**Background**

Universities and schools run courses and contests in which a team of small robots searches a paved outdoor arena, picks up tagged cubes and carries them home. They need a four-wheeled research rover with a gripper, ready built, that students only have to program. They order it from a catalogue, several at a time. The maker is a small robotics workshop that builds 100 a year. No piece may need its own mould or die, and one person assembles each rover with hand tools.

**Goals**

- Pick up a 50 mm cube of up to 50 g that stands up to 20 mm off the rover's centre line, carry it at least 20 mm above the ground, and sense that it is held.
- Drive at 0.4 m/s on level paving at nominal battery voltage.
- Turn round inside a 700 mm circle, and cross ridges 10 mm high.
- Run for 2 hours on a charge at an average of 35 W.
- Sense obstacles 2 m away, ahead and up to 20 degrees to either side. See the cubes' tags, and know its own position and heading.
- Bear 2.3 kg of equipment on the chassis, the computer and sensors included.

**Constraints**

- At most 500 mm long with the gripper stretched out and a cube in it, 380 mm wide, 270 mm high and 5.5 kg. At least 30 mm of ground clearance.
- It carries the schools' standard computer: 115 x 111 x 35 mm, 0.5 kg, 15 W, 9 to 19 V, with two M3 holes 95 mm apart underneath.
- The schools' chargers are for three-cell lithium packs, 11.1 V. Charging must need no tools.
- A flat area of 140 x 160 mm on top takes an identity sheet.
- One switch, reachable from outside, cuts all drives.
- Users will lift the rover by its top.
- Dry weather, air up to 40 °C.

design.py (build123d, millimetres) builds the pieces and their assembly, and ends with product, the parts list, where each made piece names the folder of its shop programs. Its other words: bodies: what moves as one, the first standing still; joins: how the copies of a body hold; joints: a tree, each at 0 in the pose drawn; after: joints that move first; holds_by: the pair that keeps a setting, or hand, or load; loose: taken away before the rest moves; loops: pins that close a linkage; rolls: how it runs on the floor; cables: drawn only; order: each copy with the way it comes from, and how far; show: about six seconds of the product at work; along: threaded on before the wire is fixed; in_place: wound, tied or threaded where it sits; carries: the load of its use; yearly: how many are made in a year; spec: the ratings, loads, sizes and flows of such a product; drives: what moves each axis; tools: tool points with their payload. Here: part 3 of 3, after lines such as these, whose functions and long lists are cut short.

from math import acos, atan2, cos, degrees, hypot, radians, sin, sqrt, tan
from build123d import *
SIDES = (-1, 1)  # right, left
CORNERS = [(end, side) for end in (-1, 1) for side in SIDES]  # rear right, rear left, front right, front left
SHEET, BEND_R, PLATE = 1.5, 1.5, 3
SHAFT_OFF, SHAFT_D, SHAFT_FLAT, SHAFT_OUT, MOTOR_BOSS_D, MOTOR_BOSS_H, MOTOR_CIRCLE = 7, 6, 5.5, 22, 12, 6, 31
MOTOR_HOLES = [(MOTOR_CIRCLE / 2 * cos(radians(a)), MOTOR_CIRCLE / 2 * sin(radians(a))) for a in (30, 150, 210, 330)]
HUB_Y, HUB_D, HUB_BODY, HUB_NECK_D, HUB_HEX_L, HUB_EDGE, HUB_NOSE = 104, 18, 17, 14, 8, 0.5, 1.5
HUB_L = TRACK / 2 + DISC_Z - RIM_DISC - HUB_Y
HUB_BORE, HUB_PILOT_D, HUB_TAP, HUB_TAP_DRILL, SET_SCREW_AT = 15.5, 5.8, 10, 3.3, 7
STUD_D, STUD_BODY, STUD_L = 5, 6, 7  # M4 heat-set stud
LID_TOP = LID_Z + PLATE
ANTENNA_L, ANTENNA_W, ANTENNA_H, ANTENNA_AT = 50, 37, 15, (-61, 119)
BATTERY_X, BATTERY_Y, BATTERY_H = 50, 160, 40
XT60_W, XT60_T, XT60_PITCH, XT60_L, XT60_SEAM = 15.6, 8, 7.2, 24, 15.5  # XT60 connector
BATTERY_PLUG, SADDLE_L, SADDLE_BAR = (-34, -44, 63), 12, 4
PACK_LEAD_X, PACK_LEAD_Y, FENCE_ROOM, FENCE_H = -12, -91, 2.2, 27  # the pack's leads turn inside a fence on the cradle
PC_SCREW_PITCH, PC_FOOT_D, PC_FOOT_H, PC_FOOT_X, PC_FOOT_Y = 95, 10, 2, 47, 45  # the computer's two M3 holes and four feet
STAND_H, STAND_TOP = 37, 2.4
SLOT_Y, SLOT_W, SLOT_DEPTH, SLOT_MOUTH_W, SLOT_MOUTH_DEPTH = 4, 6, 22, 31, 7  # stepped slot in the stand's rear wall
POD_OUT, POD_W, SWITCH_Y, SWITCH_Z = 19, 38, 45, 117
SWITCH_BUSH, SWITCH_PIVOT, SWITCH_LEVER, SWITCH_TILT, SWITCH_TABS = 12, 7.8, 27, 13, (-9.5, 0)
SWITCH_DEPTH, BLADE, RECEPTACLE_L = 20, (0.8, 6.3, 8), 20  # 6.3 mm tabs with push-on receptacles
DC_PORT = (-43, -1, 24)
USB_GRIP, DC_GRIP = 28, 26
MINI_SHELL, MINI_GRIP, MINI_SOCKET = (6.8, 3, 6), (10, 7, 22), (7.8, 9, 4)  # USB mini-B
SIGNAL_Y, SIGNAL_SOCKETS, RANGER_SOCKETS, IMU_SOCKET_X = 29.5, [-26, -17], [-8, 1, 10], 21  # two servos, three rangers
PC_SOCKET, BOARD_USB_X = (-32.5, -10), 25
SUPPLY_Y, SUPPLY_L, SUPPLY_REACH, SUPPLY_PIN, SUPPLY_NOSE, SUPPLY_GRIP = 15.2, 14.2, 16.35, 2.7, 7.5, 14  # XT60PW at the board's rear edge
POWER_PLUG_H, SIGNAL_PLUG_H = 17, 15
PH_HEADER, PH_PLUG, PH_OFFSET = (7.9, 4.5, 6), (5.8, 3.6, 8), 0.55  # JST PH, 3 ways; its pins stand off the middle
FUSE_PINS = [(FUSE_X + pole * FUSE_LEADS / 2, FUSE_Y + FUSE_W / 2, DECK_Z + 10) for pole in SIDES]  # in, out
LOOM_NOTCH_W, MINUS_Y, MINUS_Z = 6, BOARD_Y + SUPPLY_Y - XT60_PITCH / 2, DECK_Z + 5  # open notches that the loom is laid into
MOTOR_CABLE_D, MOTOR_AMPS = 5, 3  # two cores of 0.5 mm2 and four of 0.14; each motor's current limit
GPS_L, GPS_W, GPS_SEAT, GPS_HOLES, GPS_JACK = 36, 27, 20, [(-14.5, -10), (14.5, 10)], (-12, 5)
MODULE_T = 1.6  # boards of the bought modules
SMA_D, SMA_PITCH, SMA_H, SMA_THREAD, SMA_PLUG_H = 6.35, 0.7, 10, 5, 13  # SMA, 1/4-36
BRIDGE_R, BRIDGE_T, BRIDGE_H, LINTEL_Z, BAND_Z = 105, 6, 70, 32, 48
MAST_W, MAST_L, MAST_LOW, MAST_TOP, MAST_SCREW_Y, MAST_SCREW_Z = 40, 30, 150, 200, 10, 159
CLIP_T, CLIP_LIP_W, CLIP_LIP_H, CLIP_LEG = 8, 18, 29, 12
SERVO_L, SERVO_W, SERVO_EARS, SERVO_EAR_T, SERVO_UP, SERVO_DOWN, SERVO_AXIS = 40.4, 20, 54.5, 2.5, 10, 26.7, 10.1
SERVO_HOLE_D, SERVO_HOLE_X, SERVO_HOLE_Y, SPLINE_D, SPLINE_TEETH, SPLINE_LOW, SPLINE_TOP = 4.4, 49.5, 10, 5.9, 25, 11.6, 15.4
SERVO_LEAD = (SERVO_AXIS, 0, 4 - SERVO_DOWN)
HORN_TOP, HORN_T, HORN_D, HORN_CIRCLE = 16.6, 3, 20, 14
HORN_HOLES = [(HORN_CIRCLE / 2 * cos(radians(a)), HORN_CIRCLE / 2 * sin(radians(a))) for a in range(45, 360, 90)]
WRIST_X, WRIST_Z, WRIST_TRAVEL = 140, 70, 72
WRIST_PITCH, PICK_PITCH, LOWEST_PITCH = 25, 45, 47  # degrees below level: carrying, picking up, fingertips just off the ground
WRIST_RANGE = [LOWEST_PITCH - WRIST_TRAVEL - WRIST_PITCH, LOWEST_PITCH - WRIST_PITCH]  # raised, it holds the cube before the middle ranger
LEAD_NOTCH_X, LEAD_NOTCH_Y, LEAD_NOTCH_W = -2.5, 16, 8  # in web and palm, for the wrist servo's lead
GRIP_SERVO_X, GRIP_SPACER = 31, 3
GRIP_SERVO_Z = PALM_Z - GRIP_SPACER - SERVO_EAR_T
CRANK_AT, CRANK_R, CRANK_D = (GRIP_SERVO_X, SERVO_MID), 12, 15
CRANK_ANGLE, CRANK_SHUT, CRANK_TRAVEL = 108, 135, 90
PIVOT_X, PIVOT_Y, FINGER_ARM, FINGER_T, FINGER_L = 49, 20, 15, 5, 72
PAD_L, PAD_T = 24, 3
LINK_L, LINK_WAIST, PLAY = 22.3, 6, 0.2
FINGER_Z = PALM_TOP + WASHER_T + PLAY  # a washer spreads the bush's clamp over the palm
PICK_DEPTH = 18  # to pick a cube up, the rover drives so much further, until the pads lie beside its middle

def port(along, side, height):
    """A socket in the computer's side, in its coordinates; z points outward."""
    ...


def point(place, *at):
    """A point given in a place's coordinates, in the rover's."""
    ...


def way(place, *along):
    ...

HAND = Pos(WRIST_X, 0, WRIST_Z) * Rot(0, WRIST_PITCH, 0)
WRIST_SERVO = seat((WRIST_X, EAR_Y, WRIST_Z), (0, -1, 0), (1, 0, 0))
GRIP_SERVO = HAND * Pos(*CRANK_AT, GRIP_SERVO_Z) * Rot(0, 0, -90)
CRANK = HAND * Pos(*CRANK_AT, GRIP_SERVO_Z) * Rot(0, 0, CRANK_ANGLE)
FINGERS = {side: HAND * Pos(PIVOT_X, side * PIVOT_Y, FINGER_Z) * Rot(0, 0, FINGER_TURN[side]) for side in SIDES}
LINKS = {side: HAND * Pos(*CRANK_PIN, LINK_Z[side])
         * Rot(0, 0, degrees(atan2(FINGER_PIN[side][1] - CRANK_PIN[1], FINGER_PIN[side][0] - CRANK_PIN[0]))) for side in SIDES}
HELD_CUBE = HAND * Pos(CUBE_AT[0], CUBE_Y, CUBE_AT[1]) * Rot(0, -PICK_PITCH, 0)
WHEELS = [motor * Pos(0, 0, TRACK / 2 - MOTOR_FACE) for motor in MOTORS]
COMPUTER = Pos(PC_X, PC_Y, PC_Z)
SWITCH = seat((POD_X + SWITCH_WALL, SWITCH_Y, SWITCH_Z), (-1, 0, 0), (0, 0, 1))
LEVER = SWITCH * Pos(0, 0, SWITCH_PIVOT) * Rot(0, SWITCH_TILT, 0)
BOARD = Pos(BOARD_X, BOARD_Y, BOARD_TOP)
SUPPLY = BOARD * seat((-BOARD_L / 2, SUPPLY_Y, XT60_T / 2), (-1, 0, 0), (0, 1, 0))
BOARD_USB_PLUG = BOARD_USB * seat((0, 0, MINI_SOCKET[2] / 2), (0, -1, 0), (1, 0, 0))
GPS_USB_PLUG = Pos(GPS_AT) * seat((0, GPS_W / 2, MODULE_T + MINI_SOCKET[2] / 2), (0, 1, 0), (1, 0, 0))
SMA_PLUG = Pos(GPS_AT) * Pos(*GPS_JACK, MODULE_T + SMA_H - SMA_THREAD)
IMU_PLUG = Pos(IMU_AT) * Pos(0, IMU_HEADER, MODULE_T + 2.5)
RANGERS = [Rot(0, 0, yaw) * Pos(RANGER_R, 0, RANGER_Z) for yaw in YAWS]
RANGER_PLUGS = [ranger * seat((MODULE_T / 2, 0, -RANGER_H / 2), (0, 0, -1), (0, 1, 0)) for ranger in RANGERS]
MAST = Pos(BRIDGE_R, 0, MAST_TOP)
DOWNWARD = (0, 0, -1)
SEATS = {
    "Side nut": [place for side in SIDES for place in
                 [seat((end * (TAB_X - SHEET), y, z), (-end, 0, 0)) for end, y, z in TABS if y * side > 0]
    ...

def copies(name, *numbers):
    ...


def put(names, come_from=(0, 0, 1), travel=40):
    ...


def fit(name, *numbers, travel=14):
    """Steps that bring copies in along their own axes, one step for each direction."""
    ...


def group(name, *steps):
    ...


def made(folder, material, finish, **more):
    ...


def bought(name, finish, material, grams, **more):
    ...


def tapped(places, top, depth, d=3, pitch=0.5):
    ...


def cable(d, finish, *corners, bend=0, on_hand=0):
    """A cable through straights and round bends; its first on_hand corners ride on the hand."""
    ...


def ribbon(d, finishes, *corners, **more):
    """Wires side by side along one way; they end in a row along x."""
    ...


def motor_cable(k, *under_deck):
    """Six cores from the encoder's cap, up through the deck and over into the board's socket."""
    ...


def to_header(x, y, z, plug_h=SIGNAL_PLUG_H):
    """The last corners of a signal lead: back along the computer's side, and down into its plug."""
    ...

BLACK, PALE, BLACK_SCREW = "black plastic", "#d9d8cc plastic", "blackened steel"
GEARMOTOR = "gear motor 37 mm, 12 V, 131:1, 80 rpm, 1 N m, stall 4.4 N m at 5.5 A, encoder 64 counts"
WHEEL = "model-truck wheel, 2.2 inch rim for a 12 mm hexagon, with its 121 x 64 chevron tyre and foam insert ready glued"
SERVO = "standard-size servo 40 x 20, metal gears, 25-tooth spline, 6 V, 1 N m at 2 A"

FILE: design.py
RANGER = "ultrasonic ranger module 46 x 21, 5 V 35 mA, 3 m"
WEBCAM = "USB webcam with clip, 640 x 480, 5 V 0.5 W"
TOGGLE = "toggle switch M12, on-off, SPST, 30 A 12 V DC"
FUSE = "blade fuse holder with mounting tab, cap and 20 A fuse"
THREE_WIRES = ["#d9822b plastic", "#a8322a plastic", "#5a3a28 plastic"]  # signal, plus, ground
IMU_WIRES = ["#b9a23c plastic", THREE_WIRES[0], THREE_WIRES[2], THREE_WIRES[1]]  # SCL, SDA, ground, plus, pin for pin at both ends
WHEEL_NAMES = ["rear right wheel", "rear left wheel", "front right wheel", "front left wheel"]
PALM_UP, PALM_DOWN, CUBE_AHEAD = way(HAND, 0, 0, 1), way(HAND, 0, 0, -1), way(HELD_CUBE, 1, 0, 0)
GRIP_OPEN, TRIP, BACK_OFF = 55, 260, 110
LEVER_OUT = way(LEVER, 0, 0, SWITCH_LEVER + 3)
SUPPLY_PINS = [point(SUPPLY, -pole * XT60_PITCH / 2, 0, SUPPLY_GRIP) for pole in SIDES]  # plus, minus
BATTERY_PINS = [(*BATTERY_PLUG[:2], BATTERY_PLUG[2] - pole * XT60_PITCH / 2) for pole in SIDES]
SWITCH_PINS = [point(place, 0, 0, RECEPTACLE_L) for place in SEATS["Receptacle"]]  # in, out

product = {
    "name": "Four-wheeled swarm foraging rover",
    "yearly": 100,
    "pieces": {
        "Side bracket": made("side_bracket", "aluminium 5052-H32", "black anodised"),
        "Rear bracket": made("rear_bracket", "aluminium 5052-H32", "black anodised"),
        "Front bracket": made("front_bracket", "aluminium 5052-H32", "black anodised"),
        "Floor": made("floor", "PC", BLACK),
        "Deck": made("deck", "PC", BLACK),
        "Lid": made("lid", "PC", BLACK),
        "Identity sheet": made("identity_sheet", "card", "white"),
        "Post": made("post", "PETG", "white plastic"),
        "Battery cradle": made("battery_cradle", "PETG", PALE),
        "Computer stand": made("computer_stand", "PETG", PALE),
        "Board tray": made("board_tray", "PETG", PALE),
        "Sensor holder": made("sensor_holder", "PETG", PALE),
        "Ranger mount": made("ranger_mount", "PETG", PALE),
        "Camera tower": made("camera_tower", "PETG", PALE),
        "Carrier board": made("carrier_board", "FR4", "#a3222c"),
        "Hub": made("hub", "aluminium 6061-T6", "aluminium", threads=tapped([(0, 0)], HUB_L, HUB_TAP, 4, 0.7)
                    + [{"male": False, "d": 4, "pitch": 0.7, "from": [0, -HUB_D / 2, SET_SCREW_AT], "to": [0, -SHAFT_D / 2, SET_SCREW_AT]}]),
        "Wrist base": made("wrist_base", "PETG", BLACK),
        "Wrist bracket": made("wrist_bracket", "aluminium 5052-H32", "black anodised"),
        "Palm plate": made("palm_plate", "ABS", BLACK),
        "Right finger": made("right_finger", "PETG", BLACK),
        "Left finger": made("left_finger", "PETG", BLACK),
        "Finger pad": made("finger_pad", "foam", "black foam"),
        "Finger link": made("finger_link", "aluminium 5052-H32", "black anodised"),
        "Finger bush": made("finger_bush", "stainless steel 303", "stainless steel"),
        "Short bush": made("short_bush", "stainless steel 303", "stainless steel"),
        "Long bush": made("long_bush", "stainless steel 303", "stainless steel"),

        "Rim": bought(WHEEL, "#dde3de plastic", "abs", 31),
        "Tyre": bought(WHEEL, "black rubber", "rubber", 134),
        "Tyre foam": bought(WHEEL, "grey foam", "foam", 44),
        "Gearmotor": bought(GEARMOTOR, "zinc steel", "steel", 194, threads=tapped([(x, y - SHAFT_OFF) for x, y in MOTOR_HOLES], 0, 4)),
        "Encoder cap": bought(GEARMOTOR, BLACK, "abs", 10),
        "Motor shaft": bought(GEARMOTOR, "steel", "steel", 6),
        "Servo": bought(SERVO, BLACK, "pa6, glass-filled", 53.8),
        "Servo output": bought(SERVO, "brass", "brass", 1.2, threads=tapped([(0, 0)], SPLINE_TOP, 6.5)),
        "Wrist horn": bought("round horn 20 mm for a 25-tooth spline, four M3 on 14", "black anodised", "aluminium", 3, threads=tapped(HORN_HOLES, HORN_TOP, HORN_T)),
        "Crank horn": bought("single horn for a 25-tooth spline, M3 at 12", "aluminium", "aluminium", 2, threads=tapped([(CRANK_R, 0)], HORN_TOP, HORN_T)),
        "Battery": bought("lithium polymer battery pack 3S, 11.1 V, 8 Ah, with balancing protection board and thermistor", "#2a4d8f plastic", "cells in shrink film", 640),
        "Strap": bought("hook-and-loop strap 20 x 250", "black fabric", "webbing", 6, flexible=True),
        "Battery connector": bought("XT60 cable socket with its plug, 60 A", "yellow plastic", "pa6", 8),
        "Supply connector": bought("XT60PW right-angle board socket, pin contacts, 45 A", BLACK, "pa6", 4),
        "Supply plug": bought("XT60 cable plug with its grip, sleeve contacts, 60 A", BLACK, "pa6", 4),
        "Fuse holder": bought(FUSE, "#8f2630 plastic", "pa6", 9),
        "Fuse holder cap": bought(FUSE, BLACK, "pvc", 3),
        "Main switch": bought(TOGGLE, "nickel plated", "brass and thermoset", 21, threads=[{"male": True, "d": 12, "pitch": 1, "from": [0, 0, 0.5], "to": [0, 0, SWITCH_BUSH]}]),
        "Switch lever": bought(TOGGLE, "nickel plated", "brass", 5),
        "Lever cap": bought("soft push-on cap for a 5 mm toggle lever", "#c8303c plastic", "silicone rubber", 1.2),
        "Receptacle": bought("insulated push-on receptacle 6.3 x 0.8 for 2.5 mm2, 20 A", "#2a4d8f plastic", "brass in a nylon sleeve", 1),
        "Panel nut": bought("thin panel nut M12x1, hexagon 14, 2 thick, brass", "nickel plated", "brass", 1, threads=tapped([(0, 0)], 2, 2, 12, 1)),

        "Computer": bought("mini PC 115 x 111 x 35 with wireless LAN, 9 to 19 V, 15 W", BLACK, "aluminium and abs", 500,
                           threads=tapped([(0, side * PC_SCREW_PITCH / 2) for side in SIDES], 7, 7)),
        "White USB plug": bought("USB-A plug, moulded on a white cable", "#c9c9c4 plastic", "pvc", 7),
        "Black USB plug": bought("USB-A plug, moulded on a black cable", BLACK, "pvc", 7),
        "White mini plug": bought("USB mini-B plug, moulded on a white cable", "#c9c9c4 plastic", "pvc", 3),
        "Black mini plug": bought("USB mini-B plug, moulded on a black cable", BLACK, "pvc", 3),
        "DC plug": bought("DC plug 5.5 x 2.5, 5 A", BLACK, "pvc", 4),
        "USB socket": bought("USB mini-B board socket", "nickel plated", "steel", 1),
        "Motor connector": bought("Micro-Fit 3.0 header with its plug, 6 ways, 8.5 A", BLACK, "pa6", 3),
        "Motor fuse": bought("resettable PTC fuse, radial leads, 30 V, holds 1.85 A, trips at 3.7 A", "#d0a83a plastic", "polymer in epoxy", 1),
        "Computer connector": bought("Micro-Fit 3.0 header with its plug, 2 ways, 8.5 A", BLACK, "pa6", 1.5),
        "Signal connector": bought("KK 254 keyed header with its plug, 3 ways, 4 A", "#e6e2d4 plastic", "pa6", 0.8),
        "Ranger connector": bought("JST PH 2.0 shrouded header with its plug, 3 ways, 2 A", "#e6e2d4 plastic", "pa66", 0.3),
        "IMU connector": bought("KK 254 keyed header with its plug, 4 ways, 4 A", "#e6e2d4 plastic", "pa6", 1),
        "IMU": bought("IMU module with gyro, accelerometer and compass, I2C, 5 V 6 mA", "#1f4d35 paint", "FR4", 1.5),
        "IMU plug": bought("crimp plug 2.54, 4 ways", BLACK, "pa6", 0.6),
        "IMU marker": bought("heat-shrink marker sleeve 9 mm", "white plastic", "polyolefin", 0.1),
        "GPS receiver": bought("GPS receiver module with USB and SMA jack, 5 V 60 mA", "#b9bcb4 paint", "FR4", 12,
                               threads=[{"male": True, "d": SMA_D, "pitch": SMA_PITCH, "from": [*GPS_JACK, MODULE_T + 3], "to": [*GPS_JACK, MODULE_T + SMA_H]}]),
        "Antenna plug": bought("SMA plug on the antenna's cable", "gold", "brass", 3, threads=tapped([(0, 0)], SMA_THREAD, SMA_THREAD, SMA_D, SMA_PITCH)),
        "GPS antenna": bought("active GPS antenna 50 x 37 with adhesive pad", "#26272b plastic", "abs", 42),
        "Ranger": bought(RANGER, "#2b5a6b paint", "FR4", 4.6),
        "Ranger can": bought(RANGER, "aluminium", "aluminium", 2.1),
        "Ranger mesh": bought(RANGER, BLACK, "steel gauze", 0.1),
        "Ranger plug": bought("crimp plug 2.54, 3 ways", BLACK, "pa6", 0.5),
        "Ranger marker": bought("heat-shrink marker sleeve 7 mm", "white plastic", "polyolefin", 0.1),
        "Webcam": bought(WEBCAM, "#1e1e22 plastic", "abs", 60),
        "Webcam panel": bought(WEBCAM, "#77797d plastic", "abs", 1),
        "Webcam lens": bought(WEBCAM, "clear", "glass", 0.2),
        "Cable tie": bought("cable tie 3.6 x 200, nylon, 180 N", BLACK, "pa66", 1, flexible=True),
        "Socket tie": bought("cable tie 3.6 x 140, nylon, 180 N", BLACK, "pa66", 0.6, flexible=True),
        "Servo spacer": bought("plain aluminium distance sleeve 6 x 3.2 x 3", "aluminium", "aluminium", 0.16),
        "Lid stud": bought("knurled heat-set stud M4 x 7, body 5 x 6", "brass", "brass", 1.7,
                           threads=[{"male": True, "d": 4, "pitch": 0.7, "from": [0, 0, 0.5], "to": [0, 0, STUD_L]}]),
        "Cube": bought("target cube 50 mm", "white plastic", "foam", 30, prop=True),

        **{name: {"bought": "CLINCH M3"} for name in ("Side nut", "End nut", "Palm nut")},
        **{name: {"bought": "INSERT M3x6"} for name in ("Mount insert", "Cradle insert", "Board insert", "Tower insert", "Base insert")},
        **{name: {"bought": f"ISO7380 M3x{length}", "finish": BLACK_SCREW} for name, length in (
            ("Motor screw", 5), ("Horn screw", 5), ("Corner screw", 6), ("Spline screw", 6), ("Floor screw", 8), ("Deck screw", 8),
            ("Mount screw", 8), ("Computer screw", 8), ("Base screw", 8), ("Ear screw", 8), ("Stand screw", 10))},
        **{name: {"bought": size, "finish": "stainless steel"} for name, size in (
            ("Foot screw", "ISO7380 M3x12"), ("Palm screw", "ISO7380 M3x8"), ("Board screw", "ISO7045 M3x6"), ("Link screw", "ISO7045 M3x6"),
            ("Crank screw", "ISO7045 M3x8"), ("Pivot screw", "ISO7045 M3x10"), ("Tower screw", "ISO7045 M3x12"), ("Hand screw", "ISO7045 M3x16"),
            ("Lock nut", "ISO10511 M3"), ("Sensor screw", "TAPPING 2.2x6.5"), ("Cap nut", "DIN1587 M4"), ("Dowel", "ISO2338 3x8"))},
        **{name: {"bought": "ISO7089 M3", "finish": "stainless steel"} for name in ("Motor washer", "Ear washer", "Hand washer")},
        "IMU screw": {"bought": "TAPPING 2.2x6.5", "finish": "brass"},
        **{name: {"bought": "INSERT M3x4"} for name in ("Finger insert", "Deck insert")},
        "Set screw": {"bought": "ISO4026 M4x6", "finish": BLACK_SCREW},
        "Wheel screw": {"bought": "ISO7380 M4x10", "finish": BLACK_SCREW},
    },
    "bodies": {
        "chassis": ["Side bracket-1"],
        **{name: [f"{piece}-{k}" for piece in ("Motor shaft", "Hub", "Set screw", "Rim", "Tyre", "Tyre foam", "Wheel screw")] for k, name in enumerate(WHEEL_NAMES, 1)},
        "hand": ["Servo output-1", "Wrist horn-1", "Spline screw-1", "Wrist bracket-1", "Palm plate-1", "Servo-2",
                 *[copy for name in ("Horn screw", "Palm nut", "Palm screw", "Servo spacer", "Hand screw", "Hand washer", "Lock nut", "Finger bush")
                   for copy in copies(name)]],
        "crank": ["Servo output-2", "Crank horn-1", "Spline screw-2", "Long bush-2", "Crank screw-1"],
        "right finger": ["Right finger-1", "Finger insert-1", "Finger pad-1", "Short bush-1", "Link screw-1"],
        "left finger": ["Left finger-1", "Finger insert-2", "Finger pad-2", "Short bush-2", "Link screw-2"],
        "right link": ["Finger link-1"],
        "left link": ["Finger link-2"],
        "switch lever": ["Switch lever-1", "Lever cap-1"],
        "cube": ["Cube-1"],
    },
    # The motor, hub, wheel, spline, horn, link, crank and pivot screws have a nylon locking patch
    "joins": [
        # Clinch nuts are squeezed in after anodising, and the sheet flows into their undercut
        *[[nut, f"Side bracket-{1 + k // 8}", "press"] for k, nut in enumerate(copies("Side nut"))],
        *[[nut, "Front bracket-1" if 4 <= k < 14 else "Rear bracket-1", "press"] for k, nut in enumerate(copies("End nut"))],
        *[[nut, "Wrist bracket-1", "press"] for nut in copies("Palm nut")],
        # Inserts and studs are melted in, and hold by their knurl
        *[[insert, piece, "press"] for insert, piece in zip(copies("Mount insert"), 3 * ["Board tray-1"] + 2 * ["Sensor holder-1"] + 2 * ["Ranger mount-1"])],
        *[[insert, piece, "press"] for name, piece in (("Cradle insert", "Battery cradle-1"), ("Board insert", "Board tray-1"),
                                                       ("Tower insert", "Camera tower-1"), ("Base insert", "Wrist base-1"), ("Deck insert", "Deck-1")) for insert in copies(name)],
        *[[f"Lid stud-{k}", f"Post-{k}", "press"] for k in range(1, 5)],
        ["Finger insert-1", "Right finger-1", "press"], ["Finger insert-2", "Left finger-1", "press"],
        *[[dowel, ("Board tray-1", "Sensor holder-1", "Ranger mount-1", "Computer stand-1", "Battery cradle-1")[k // 2], "glue"] for k, dowel in enumerate(copies("Dowel"))],
        ["Finger pad-1", "Right finger-1", "glue"], ["Finger pad-2", "Left finger-1", "glue"],
        *[[f"Tyre-{k}", f"Rim-{k}", "glue"] for k in range(1, 5)],
        ["Identity sheet-1", "Lid-1", "glue"], ["GPS antenna-1", "Lid-1", "glue"],  # by double-sided tape
        ["Strap-1", "Battery-1", "tie"], ["Strap-1", "Floor-1", "tie"],  # closed by hook and loop
        ["Cable tie-1", "Webcam-1", "tie"], ["Cable tie-1", "Camera tower-1", "tie"],
        ["Socket tie-1", "Battery connector-1", "tie"], ["Socket tie-1", "Battery cradle-1", "tie"],
        # A small connector is one piece with its plug: only the header is soldered, and the plug pulls out
        *[[socket, "Carrier board-1", "solder"] for socket in (*copies("Motor connector"), *copies("Motor fuse"), *copies("Signal connector"), *copies("Ranger connector"),
                                                               "IMU connector-1", "Computer connector-1", "Supply connector-1", "USB socket-1")],
        # Plugs are pushed in by hand, and held by their contact springs
        *[[plug, "Computer-1", "press"] for plug in ("White USB plug-1", "Black USB plug-1", "Black USB plug-2", "DC plug-1")],
        ["Supply plug-1", "Supply connector-1", "press"], ["Lever cap-1", "Switch lever-1", "press"], *[[plug, "Main switch-1", "press"] for plug in copies("Receptacle")],
        ["Black mini plug-1", "USB socket-1", "press"], ["White mini plug-1", "GPS receiver-1", "press"], ["IMU plug-1", "IMU-1", "press"],
        *[[f"Ranger plug-{k}", f"Ranger-{k}", "press"] for k in (1, 2, 3)],
        ["IMU marker-1", "IMU plug-1", "press"], *[[f"Ranger marker-{k}", f"Ranger plug-{k}", "press"] for k in (1, 2, 3)],  # shrunk on
    ],
    "joints": [
        *[{"name": name, "type": "hinge", "on": "chassis", "moves": name, "at": point(wheel, 0, 0, 0), "axis": [0, 1, 0]} for name, wheel in zip(WHEEL_NAMES, WHEELS)],
        {"name": "wrist", "type": "hinge", "on": "chassis", "moves": "hand", "at": [WRIST_X, 0, WRIST_Z], "axis": [0, 1, 0], "range": WRIST_RANGE},
        {"name": "grip", "type": "hinge", "on": "hand", "moves": "crank", "at": point(CRANK, 0, 0, HORN_TOP), "axis": PALM_DOWN,
         "range": [CRANK_ANGLE - CRANK_SHUT, CRANK_ANGLE - CRANK_SHUT + CRANK_TRAVEL]},
        *[{"name": f"{name} finger", "type": "hinge", "on": "hand", "moves": f"{name} finger", "at": point(FINGERS[side], 0, 0, FINGER_T / 2), "axis": PALM_UP}
          for side, name in zip(SIDES, ("right", "left"))],
        *[{"name": f"{name} link", "type": "hinge", "on": "crank", "moves": f"{name} link", "at": point(LINKS[side], 0, 0, SHEET / 2), "axis": PALM_UP}
          for side, name in zip(SIDES, ("right", "left"))],
        {"name": "main switch", "type": "hinge", "on": "chassis", "moves": "switch lever", "at": point(SWITCH, 0, 0, SWITCH_PIVOT), "axis": [0, -1, 0],
         "range": [0, 2 * SWITCH_TILT], "holds_by": ["Switch lever-1", "Main switch-1"]},
        {"name": "cube", "type": "slide", "on": "hand", "moves": "cube", "at": point(HELD_CUBE, 0, 0, 0), "axis": CUBE_AHEAD, "range": [-PICK_DEPTH, BACK_OFF],
         "after": {"grip": GRIP_OPEN}, "loose": True, "holds_by": ["Finger pad-1", "Cube-1"]},
    ],
    "loops": [{"between": [f"{name} link", f"{name} finger"], "at": point(LINKS[side], LINK_L, 0, SHEET / 2), "axis": PALM_UP} for side, name in zip(SIDES, ("right", "left"))],
    "drives": [  # the wheels' speed is that at 11.1 V, their peak that at the current to which each motor is held by its own sensor
        *[{"joint": name, "by": [f"Gearmotor-{k}", f"Motor shaft-{k}"], "rated": 1, "peak": round(4.4 * MOTOR_AMPS / 5.5, 1), "speed": 440} for k, name in enumerate(WHEEL_NAMES, 1)],
        {"joint": "wrist", "by": ["Servo-1", "Servo output-1"], "rated": 0.33, "peak": 1, "speed": 350},
        {"joint": "grip", "by": ["Servo-2", "Servo output-2"], "rated": 0.33, "peak": 1, "speed": 350},
    ],
    "tools": [{"on": "Palm plate-1", "at": point(HAND, PIVOT_X + FINGER_L - PAD_L / 2, 0, FINGER_Z + FINGER_T / 2), "payload_kg": 0.05}],
    "carries": [{"on": ["Deck-1"], "newtons": 23}],
    "rolls": {"along": [1, 0, 0], "wheels": [[name, f"Tyre-{k}"] for k, name in enumerate(WHEEL_NAMES, 1)]},
    # Rails:
    #   11.1 V, 20 A: battery, XT60 plug, blade fuse, main switch (the only stop: it cuts every drive), XT60 at the carrier board's rear edge.
    #     It feeds the two H-bridges, both regulators and, by a 4 A fuse on the board and a two-core lead, the computer (1.5 A).
    #     The loom, of 2.5 mm2, is soldered and crimped on the bench. Its battery plug drops through the deck's opening, the rest is laid
    #     into open notches, and two receptacles go on the switch. Behind the pack it has a loop, so that the floor can be lowered and the pack unplugged.
    #     Charging: the keyed supply plug is pulled off the board and goes on a 3S charger's XT60 lead (12.6 V, 3 A), behind fuse and switch;
    #     the pack's own board balances the cells. The rover has no other inlet to the pack, and none that a mains adapter fits.
    #   6 V, 3 A (4 A peak): step-down converter on the board, for the two servos.
    #   5 V, 0.2 A: step-down module (0.5 A) on the board, for the controller, four current sensors, four encoders, three rangers and the IMU.
    #   5 V USB, 0.5 A a port: from the computer, for the webcam and the GPS receiver with its antenna.
    # Gearmotors: one H-bridge a side, and a shunt, a sensor and a resettable fuse in each motor's own lead. The controller shortens a side's pulses as soon as
    #   either motor passes 3 A (a jammed one would take 5.1 A), and cuts the side when one of its encoders stands still for a second. If it fails, the motor's fuse trips.
    #   A 5 mm cable to each has the motor's pair in 0.5 mm2 (6 A/mm2 at the limit), and 5 V, ground and both encoder channels in 0.14 mm2.
    # Servos (6 V): three-wire leads to KK 254 headers on the board. Rangers (5 V): three-wire leads to JST PH headers; neither fits the other's.
    # IMU: a four-wire I2C lead. Controller: the black USB cable, with a TVS array at the board's socket.
    "cables": [
        motor_cable(0, (-42, -42, 90)),
        motor_cable(1, (-42, 24, 90)),
        motor_cable(2, (50, -38, 69)),
        motor_cable(3, (46, 8, 69)),
        *[cable(3.2, finish, (PACK_LEAD_X, -BATTERY_Y / 2, z), (PACK_LEAD_X, PACK_LEAD_Y, z), (x, PACK_LEAD_Y, z), (x, y - XT60_L, z))
          for (x, y, z), finish in zip(BATTERY_PINS, ("red silicone", "black silicone"))],
        cable(3.2, "black silicone", BATTERY_PINS[1], (BATTERY_PLUG[0], 15, BATTERY_PINS[1][2]), (-56, 15, 52), (-56, -72, 52), (-56, -72, MINUS_Z), (-56, MINUS_Y, MINUS_Z),
              (-104, MINUS_Y, MINUS_Z), (-104, *SUPPLY_PINS[1][1:]), SUPPLY_PINS[1]),
        cable(3.2, "red silicone", BATTERY_PINS[0], (BATTERY_PLUG[0], 20, BATTERY_PINS[0][2]), (-64, 20, 56), (FUSE_PINS[0][0], -68, 56),
              (FUSE_PINS[0][0], -68, FUSE_PINS[0][2]), FUSE_PINS[0]),
        cable(3.2, "red silicone", FUSE_PINS[1], (FUSE_PINS[1][0], -12, FUSE_PINS[1][2]), (-46, 12, SWITCH_PINS[0][2]), (-46, *SWITCH_PINS[0][1:]), SWITCH_PINS[0]),
        cable(3.2, "red silicone", SWITCH_PINS[1], (-46, *SWITCH_PINS[1][1:]), (-46, SLOT_Y, SWITCH_Z), (-104, SLOT_Y, SWITCH_Z), (-104, *SUPPLY_PINS[0][1:]), SUPPLY_PINS[0]),
        cable(3, "black rubber", point(COMPUTER * port(*DC_PORT), 0, 0, DC_GRIP), point(COMPUTER * port(*DC_PORT), 0, 0, 46), point(BOARD, *PC_SOCKET, POWER_PLUG_H), bend=16),
        cable(3.5, "#c9c9c4 plastic", point(SEATS["White USB plug"][0], 0, 0, USB_GRIP), point(SEATS["White USB plug"][0], 0, 0, 44), (-58, -108, 138), (-36, -148, 120),
              (5.5, -140, 115), (5.5, -31, 113), point(GPS_USB_PLUG, 0, 0, 35), point(GPS_USB_PLUG, 0, 0, MINI_GRIP[2]), bend=13),
        cable(3.5, "black rubber", point(SEATS["Black USB plug"][0], 0, 0, USB_GRIP), point(SEATS["Black USB plug"][0], 0, 0, 42), (-52, -102, 146), (-40, -136, 129),
              point(BOARD_USB_PLUG, 0, 0, 39), point(BOARD_USB_PLUG, 0, 0, MINI_GRIP[2]), bend=13),
        cable(3, "black rubber", point(MAST, 0, MAST_W / 2, CLIP_T / 2), (BRIDGE_R, 42, 209), (81, 84, 211), (81, 88, 132), (44, 100, 128), (18, 128, 136),
              point(SEATS["Black USB plug"][1], 0, 0, 42), point(SEATS["Black USB plug"][1], 0, 0, USB_GRIP), bend=12),
        cable(2.6, "black rubber", (ANTENNA_AT[0] - ANTENNA_L / 2 - 5, ANTENNA_AT[1], LID_TOP + 5), (-101, ANTENNA_AT[1], LID_TOP + 7), (-129, 116, 227), (-121, 104, 204),
              (-102, 68, 176), (40, -20, 174), point(SMA_PLUG, 0, 0, 31), point(SMA_PLUG, 0, 0, SMA_PLUG_H), bend=11),
        *ribbon(1.3, IMU_WIRES, point(IMU_PLUG, 0, 0, SIGNAL_PLUG_H), point(IMU_PLUG, 0, 0, SIGNAL_PLUG_H + 11), (46, -62, 172), (70, -52, 152), (62, -32, 148),
              *to_header(IMU_SOCKET_X, -32, 147)),
        *ribbon(1.3, THREE_WIRES, point(RANGER_PLUGS[0], 0, 0, SIGNAL_PLUG_H), point(RANGER_PLUGS[0], 0, 0, 26), (112, -24, 121), (78, -18, 122), (54, -36, 143),
              *to_header(RANGER_SOCKETS[2], -36, 143, PH_PLUG[2])),
        *ribbon(1.3, THREE_WIRES, point(RANGER_PLUGS[1], 0, 0, SIGNAL_PLUG_H), point(RANGER_PLUGS[1], 0, 0, 25), (76, -4, 123), (52, -28, 143),
              *to_header(RANGER_SOCKETS[1], -28, 143, PH_PLUG[2])),
        *ribbon(1.3, THREE_WIRES, point(RANGER_PLUGS[2], 0, 0, SIGNAL_PLUG_H), point(RANGER_PLUGS[2], 0, 0, 28), (112, 22, 118), (72, 6, 124), (50, -28, 148),
              *to_header(RANGER_SOCKETS[0], -28, 148, PH_PLUG[2])),
        *ribbon(1.3, THREE_WIRES, point(WRIST_SERVO, *SERVO_LEAD), point(WRIST_SERVO, SERVO_AXIS + 5.6, 0, SERVO_LEAD[2]),
              point(WRIST_SERVO, SERVO_AXIS + 5.6, 15.6, SERVO_LEAD[2]), (126, LEAD_NOTCH_Y, 87.5), (114, LEAD_NOTCH_Y, 106), (98, 6, 114), (70, -12, 112), (56, -36, 149),
              *to_header(SIGNAL_SOCKETS[1], -36, 149)),
        *ribbon(1.3, THREE_WIRES, point(GRIP_SERVO, *SERVO_LEAD), point(HAND, GRIP_SERVO_X, -32, GRIP_SERVO_Z + SERVO_LEAD[2]), point(HAND, 20, -33, 8),
              point(HAND, 16, -33, 21), (146, -34, 114), (118, -24, 106), (98, -24, 107), (66, -20, 110), (52, -39, 146), *to_header(SIGNAL_SOCKETS[0], -39, 146), on_hand=4),
    ],
    "order": [
        *[group(f"side {k}", put(f"Side bracket-{k}"), *fit("Side nut", *range(8 * k - 7, 8 * k + 1), travel=3),
                *[put([f"Gearmotor-{n}", f"Encoder cap-{n}", f"Motor shaft-{n}"], (0, -side, 0)) for n in (k, k + 2)],
                *[step for name in ("Motor washer", "Motor screw") for step in fit(name, *range(4 * k - 3, 4 * k + 1), *range(4 * k + 5, 4 * k + 9))])
          for k, side in enumerate(SIDES, 1)],
        group("rear", put("Rear bracket-1"), *fit("End nut", 1, 2, 3, 4, 15, travel=3)),
        group("front", put("Front bracket-1"), *fit("End nut", *range(5, 15), travel=3)),
        put("@rear"), put("@side 1", (1, 0, 0), 45), put("@side 2", (1, 0, 0), 45), put("@front", (1, 0, 0), 45), *fit("Corner screw"),
        group("wrist", put("Wrist base-1"), *fit("Base insert", travel=7), put(["Servo-1", "Servo output-1"], (-1, 0, 0), 40), *fit("Ear washer"), *fit("Ear screw"),
              put("Wrist horn-1", (0, -1, 0), 8)),
        put("@wrist", (1, 0, 0), 30), *fit("Base screw"),
        group("tray", put("Board tray-1"), *fit("Mount insert", 1, 2, 3, travel=7), *fit("Dowel", 1, 2), *fit("Board insert", travel=7)),
        group("holder", put("Sensor holder-1"), *fit("Mount insert", 4, 5, travel=7), *fit("Dowel", 3, 4), put("GPS receiver-1"), *fit("Sensor screw", 7, 8),
              put("IMU-1"), *fit("IMU screw"), put("White mini plug-1", (0, 1, 0), 10)),
        group("tower", put("Camera tower-1"), *fit("Tower insert", travel=7)),
        group("bridge", put("Ranger mount-1"), *fit("Mount insert", 6, 7, travel=7), *fit("Dowel", 5, 6), put("@tower", (-1, 0, 0), 20), *fit("Tower screw")),
        group("deck", put("Deck-1"), *fit("Deck insert", travel=5), put("@tray"), *fit("Mount screw", 1, 2, 3), put("@holder"), *fit("Mount screw", 4, 5),
              put("@bridge"), *fit("Mount screw", 6, 7)),
        put("@deck"), put(["Fuse holder-1", "Fuse holder cap-1"]), *fit("Deck screw"),  # the fuse holder comes with the whole loom
        group("stand", put("Computer stand-1"), *fit("Dowel", 7, 8), put("Computer-1"), *fit("Computer screw", travel=45),
              {"put": ["Main switch-1", "Switch lever-1"], "path": [[SWITCH_BUSH, 0, 0], [-v for v in LEVER_OUT], [0, 0, -STAND_H]]},
              {"put": ["Panel nut-1"], "path": [[-SWITCH_BUSH, 0, 0], LEVER_OUT]}, put("Lever cap-1", way(LEVER, 0, 0, 1), 25), *fit("Receptacle", travel=10)),
        put("@stand"), *fit("Stand screw"),
        *[step for k in range(1, 5) for step in (group(f"post {k}", put(f"Post-{k}"), *fit("Lid stud", k, travel=7)), put(f"@post {k}"))],
        *fit("Foot screw"),
        group("board", put("Carrier board-1"), *fit("Motor fuse"), *fit("Motor connector"), *fit("Signal connector"), *fit("Ranger connector"),
              put(["IMU connector-1", "Computer connector-1", "USB socket-1", "Supply connector-1"])),
        put("@board"), *fit("Board screw"), put("Supply plug-1", (-1, 0, 0), 20),
        put("Black mini plug-1", (0, -1, 0), 10), *fit("White USB plug"), *fit("Black USB plug"), put("DC plug-1", (0, -1, 0), 12),
        *[put([f"Ranger-{k}", *copies("Ranger can", 2 * k - 1, 2 * k), *copies("Ranger mesh", 2 * k - 1, 2 * k)], way(ranger, 1, 0, 0), 20) for k, ranger in enumerate(RANGERS, 1)],
        *fit("Sensor screw", *range(1, 7)), *fit("Ranger plug", travel=7), put(copies("Ranger marker", 1, 2, 3), DOWNWARD, 11),
        put("IMU plug-1"), put("IMU marker-1"), put("Antenna plug-1"),
        put(["Webcam-1", "Webcam panel-1", "Webcam lens-1"]), {"put": ["Cable tie-1"], "in_place": "tied"},
        group("bracket", put("Wrist bracket-1"), *fit("Palm nut", travel=3)),
        put("@bracket", PALM_UP, 50), *fit("Long bush", 1), *fit("Pivot screw"), *fit("Spline screw", 1), *fit("Horn screw"),
        *[group(name.lower(), put(f"{name}-1"), *fit("Finger insert", k), *fit("Finger pad", k)) for k, name in enumerate(("Right finger", "Left finger"), 1)],
        group("hand", put("Palm plate-1"), *fit("Hand screw", 1, 2, 3, 4, travel=18), *fit("Servo spacer"), put(["Servo-2", "Servo output-2"], PALM_DOWN),
              *fit("Hand washer", 1, 2, 3, 4), *fit("Lock nut", 1, 2, 3, 4), put("Crank horn-1", PALM_UP), *fit("Spline screw", 2),
              *fit("Hand washer", 5, 6), put("@right finger", PALM_UP), put("@left finger", PALM_UP),
              *fit("Finger bush"), *fit("Hand screw", 5, 6, travel=18), *fit("Lock nut", 5, 6), *fit("Finger link", 1), *fit("Finger link", 2),
              *fit("Short bush"), *fit("Long bush", 2), *fit("Link screw"), *fit("Crank screw")),
        put("@hand", PALM_UP), *fit("Palm screw"),
        *fit("Hub", travel=20), *fit("Set screw"),
        *[put([f"Rim-{k}", f"Tyre-{k}", f"Tyre foam-{k}"], (0, side, 0)) for k, (end, side) in enumerate(CORNERS, 1)],
        *fit("Wheel screw", travel=40),
        put("Lid-1"), *fit("Cap nut"), put(["Identity sheet-1", "GPS antenna-1"]),
        group("cradle", put("Battery cradle-1"), *fit("Cradle insert", travel=7), *fit("Dowel", 9, 10)),
        group("battery", put("Floor-1"), put("@cradle"), *fit("Floor screw", 9, 10, 11, 12), put("Battery-1"), {"put": ["Strap-1"], "in_place": "tied"},
              put("Battery connector-1"), {"put": ["Socket tie-1"], "in_place": "tied"}),
        put("@battery", DOWNWARD, 60), *fit("Floor screw", *range(1, 9)),  # the loom's plug goes on just before the floor is raised
        put("Cube-1", PALM_UP, 60),
    ],
    "show": [
        {"move": {"roll": TRIP}, "seconds": 1.2},
        {"move": {"wrist": PICK_PITCH - WRIST_PITCH}, "seconds": 0.5},
        {"move": {"grip": GRIP_OPEN}, "seconds": 0.5},
        {"move": {"roll": TRIP - BACK_OFF, "cube": BACK_OFF}, "seconds": 0.8},
        {"move": {"roll": TRIP + PICK_DEPTH, "cube": -PICK_DEPTH}, "seconds": 0.8},
        {"move": {"grip": 0}, "seconds": 0.5},
        {"move": {"wrist": WRIST_RANGE[0]}, "seconds": 0.7},
        {"move": {"roll": 0, "wrist": 0}, "seconds": 1.2},
    ],
    "spec": {"grams": 4300, "volts": 11.1, "watts": 35, "run_hours": 2},
}
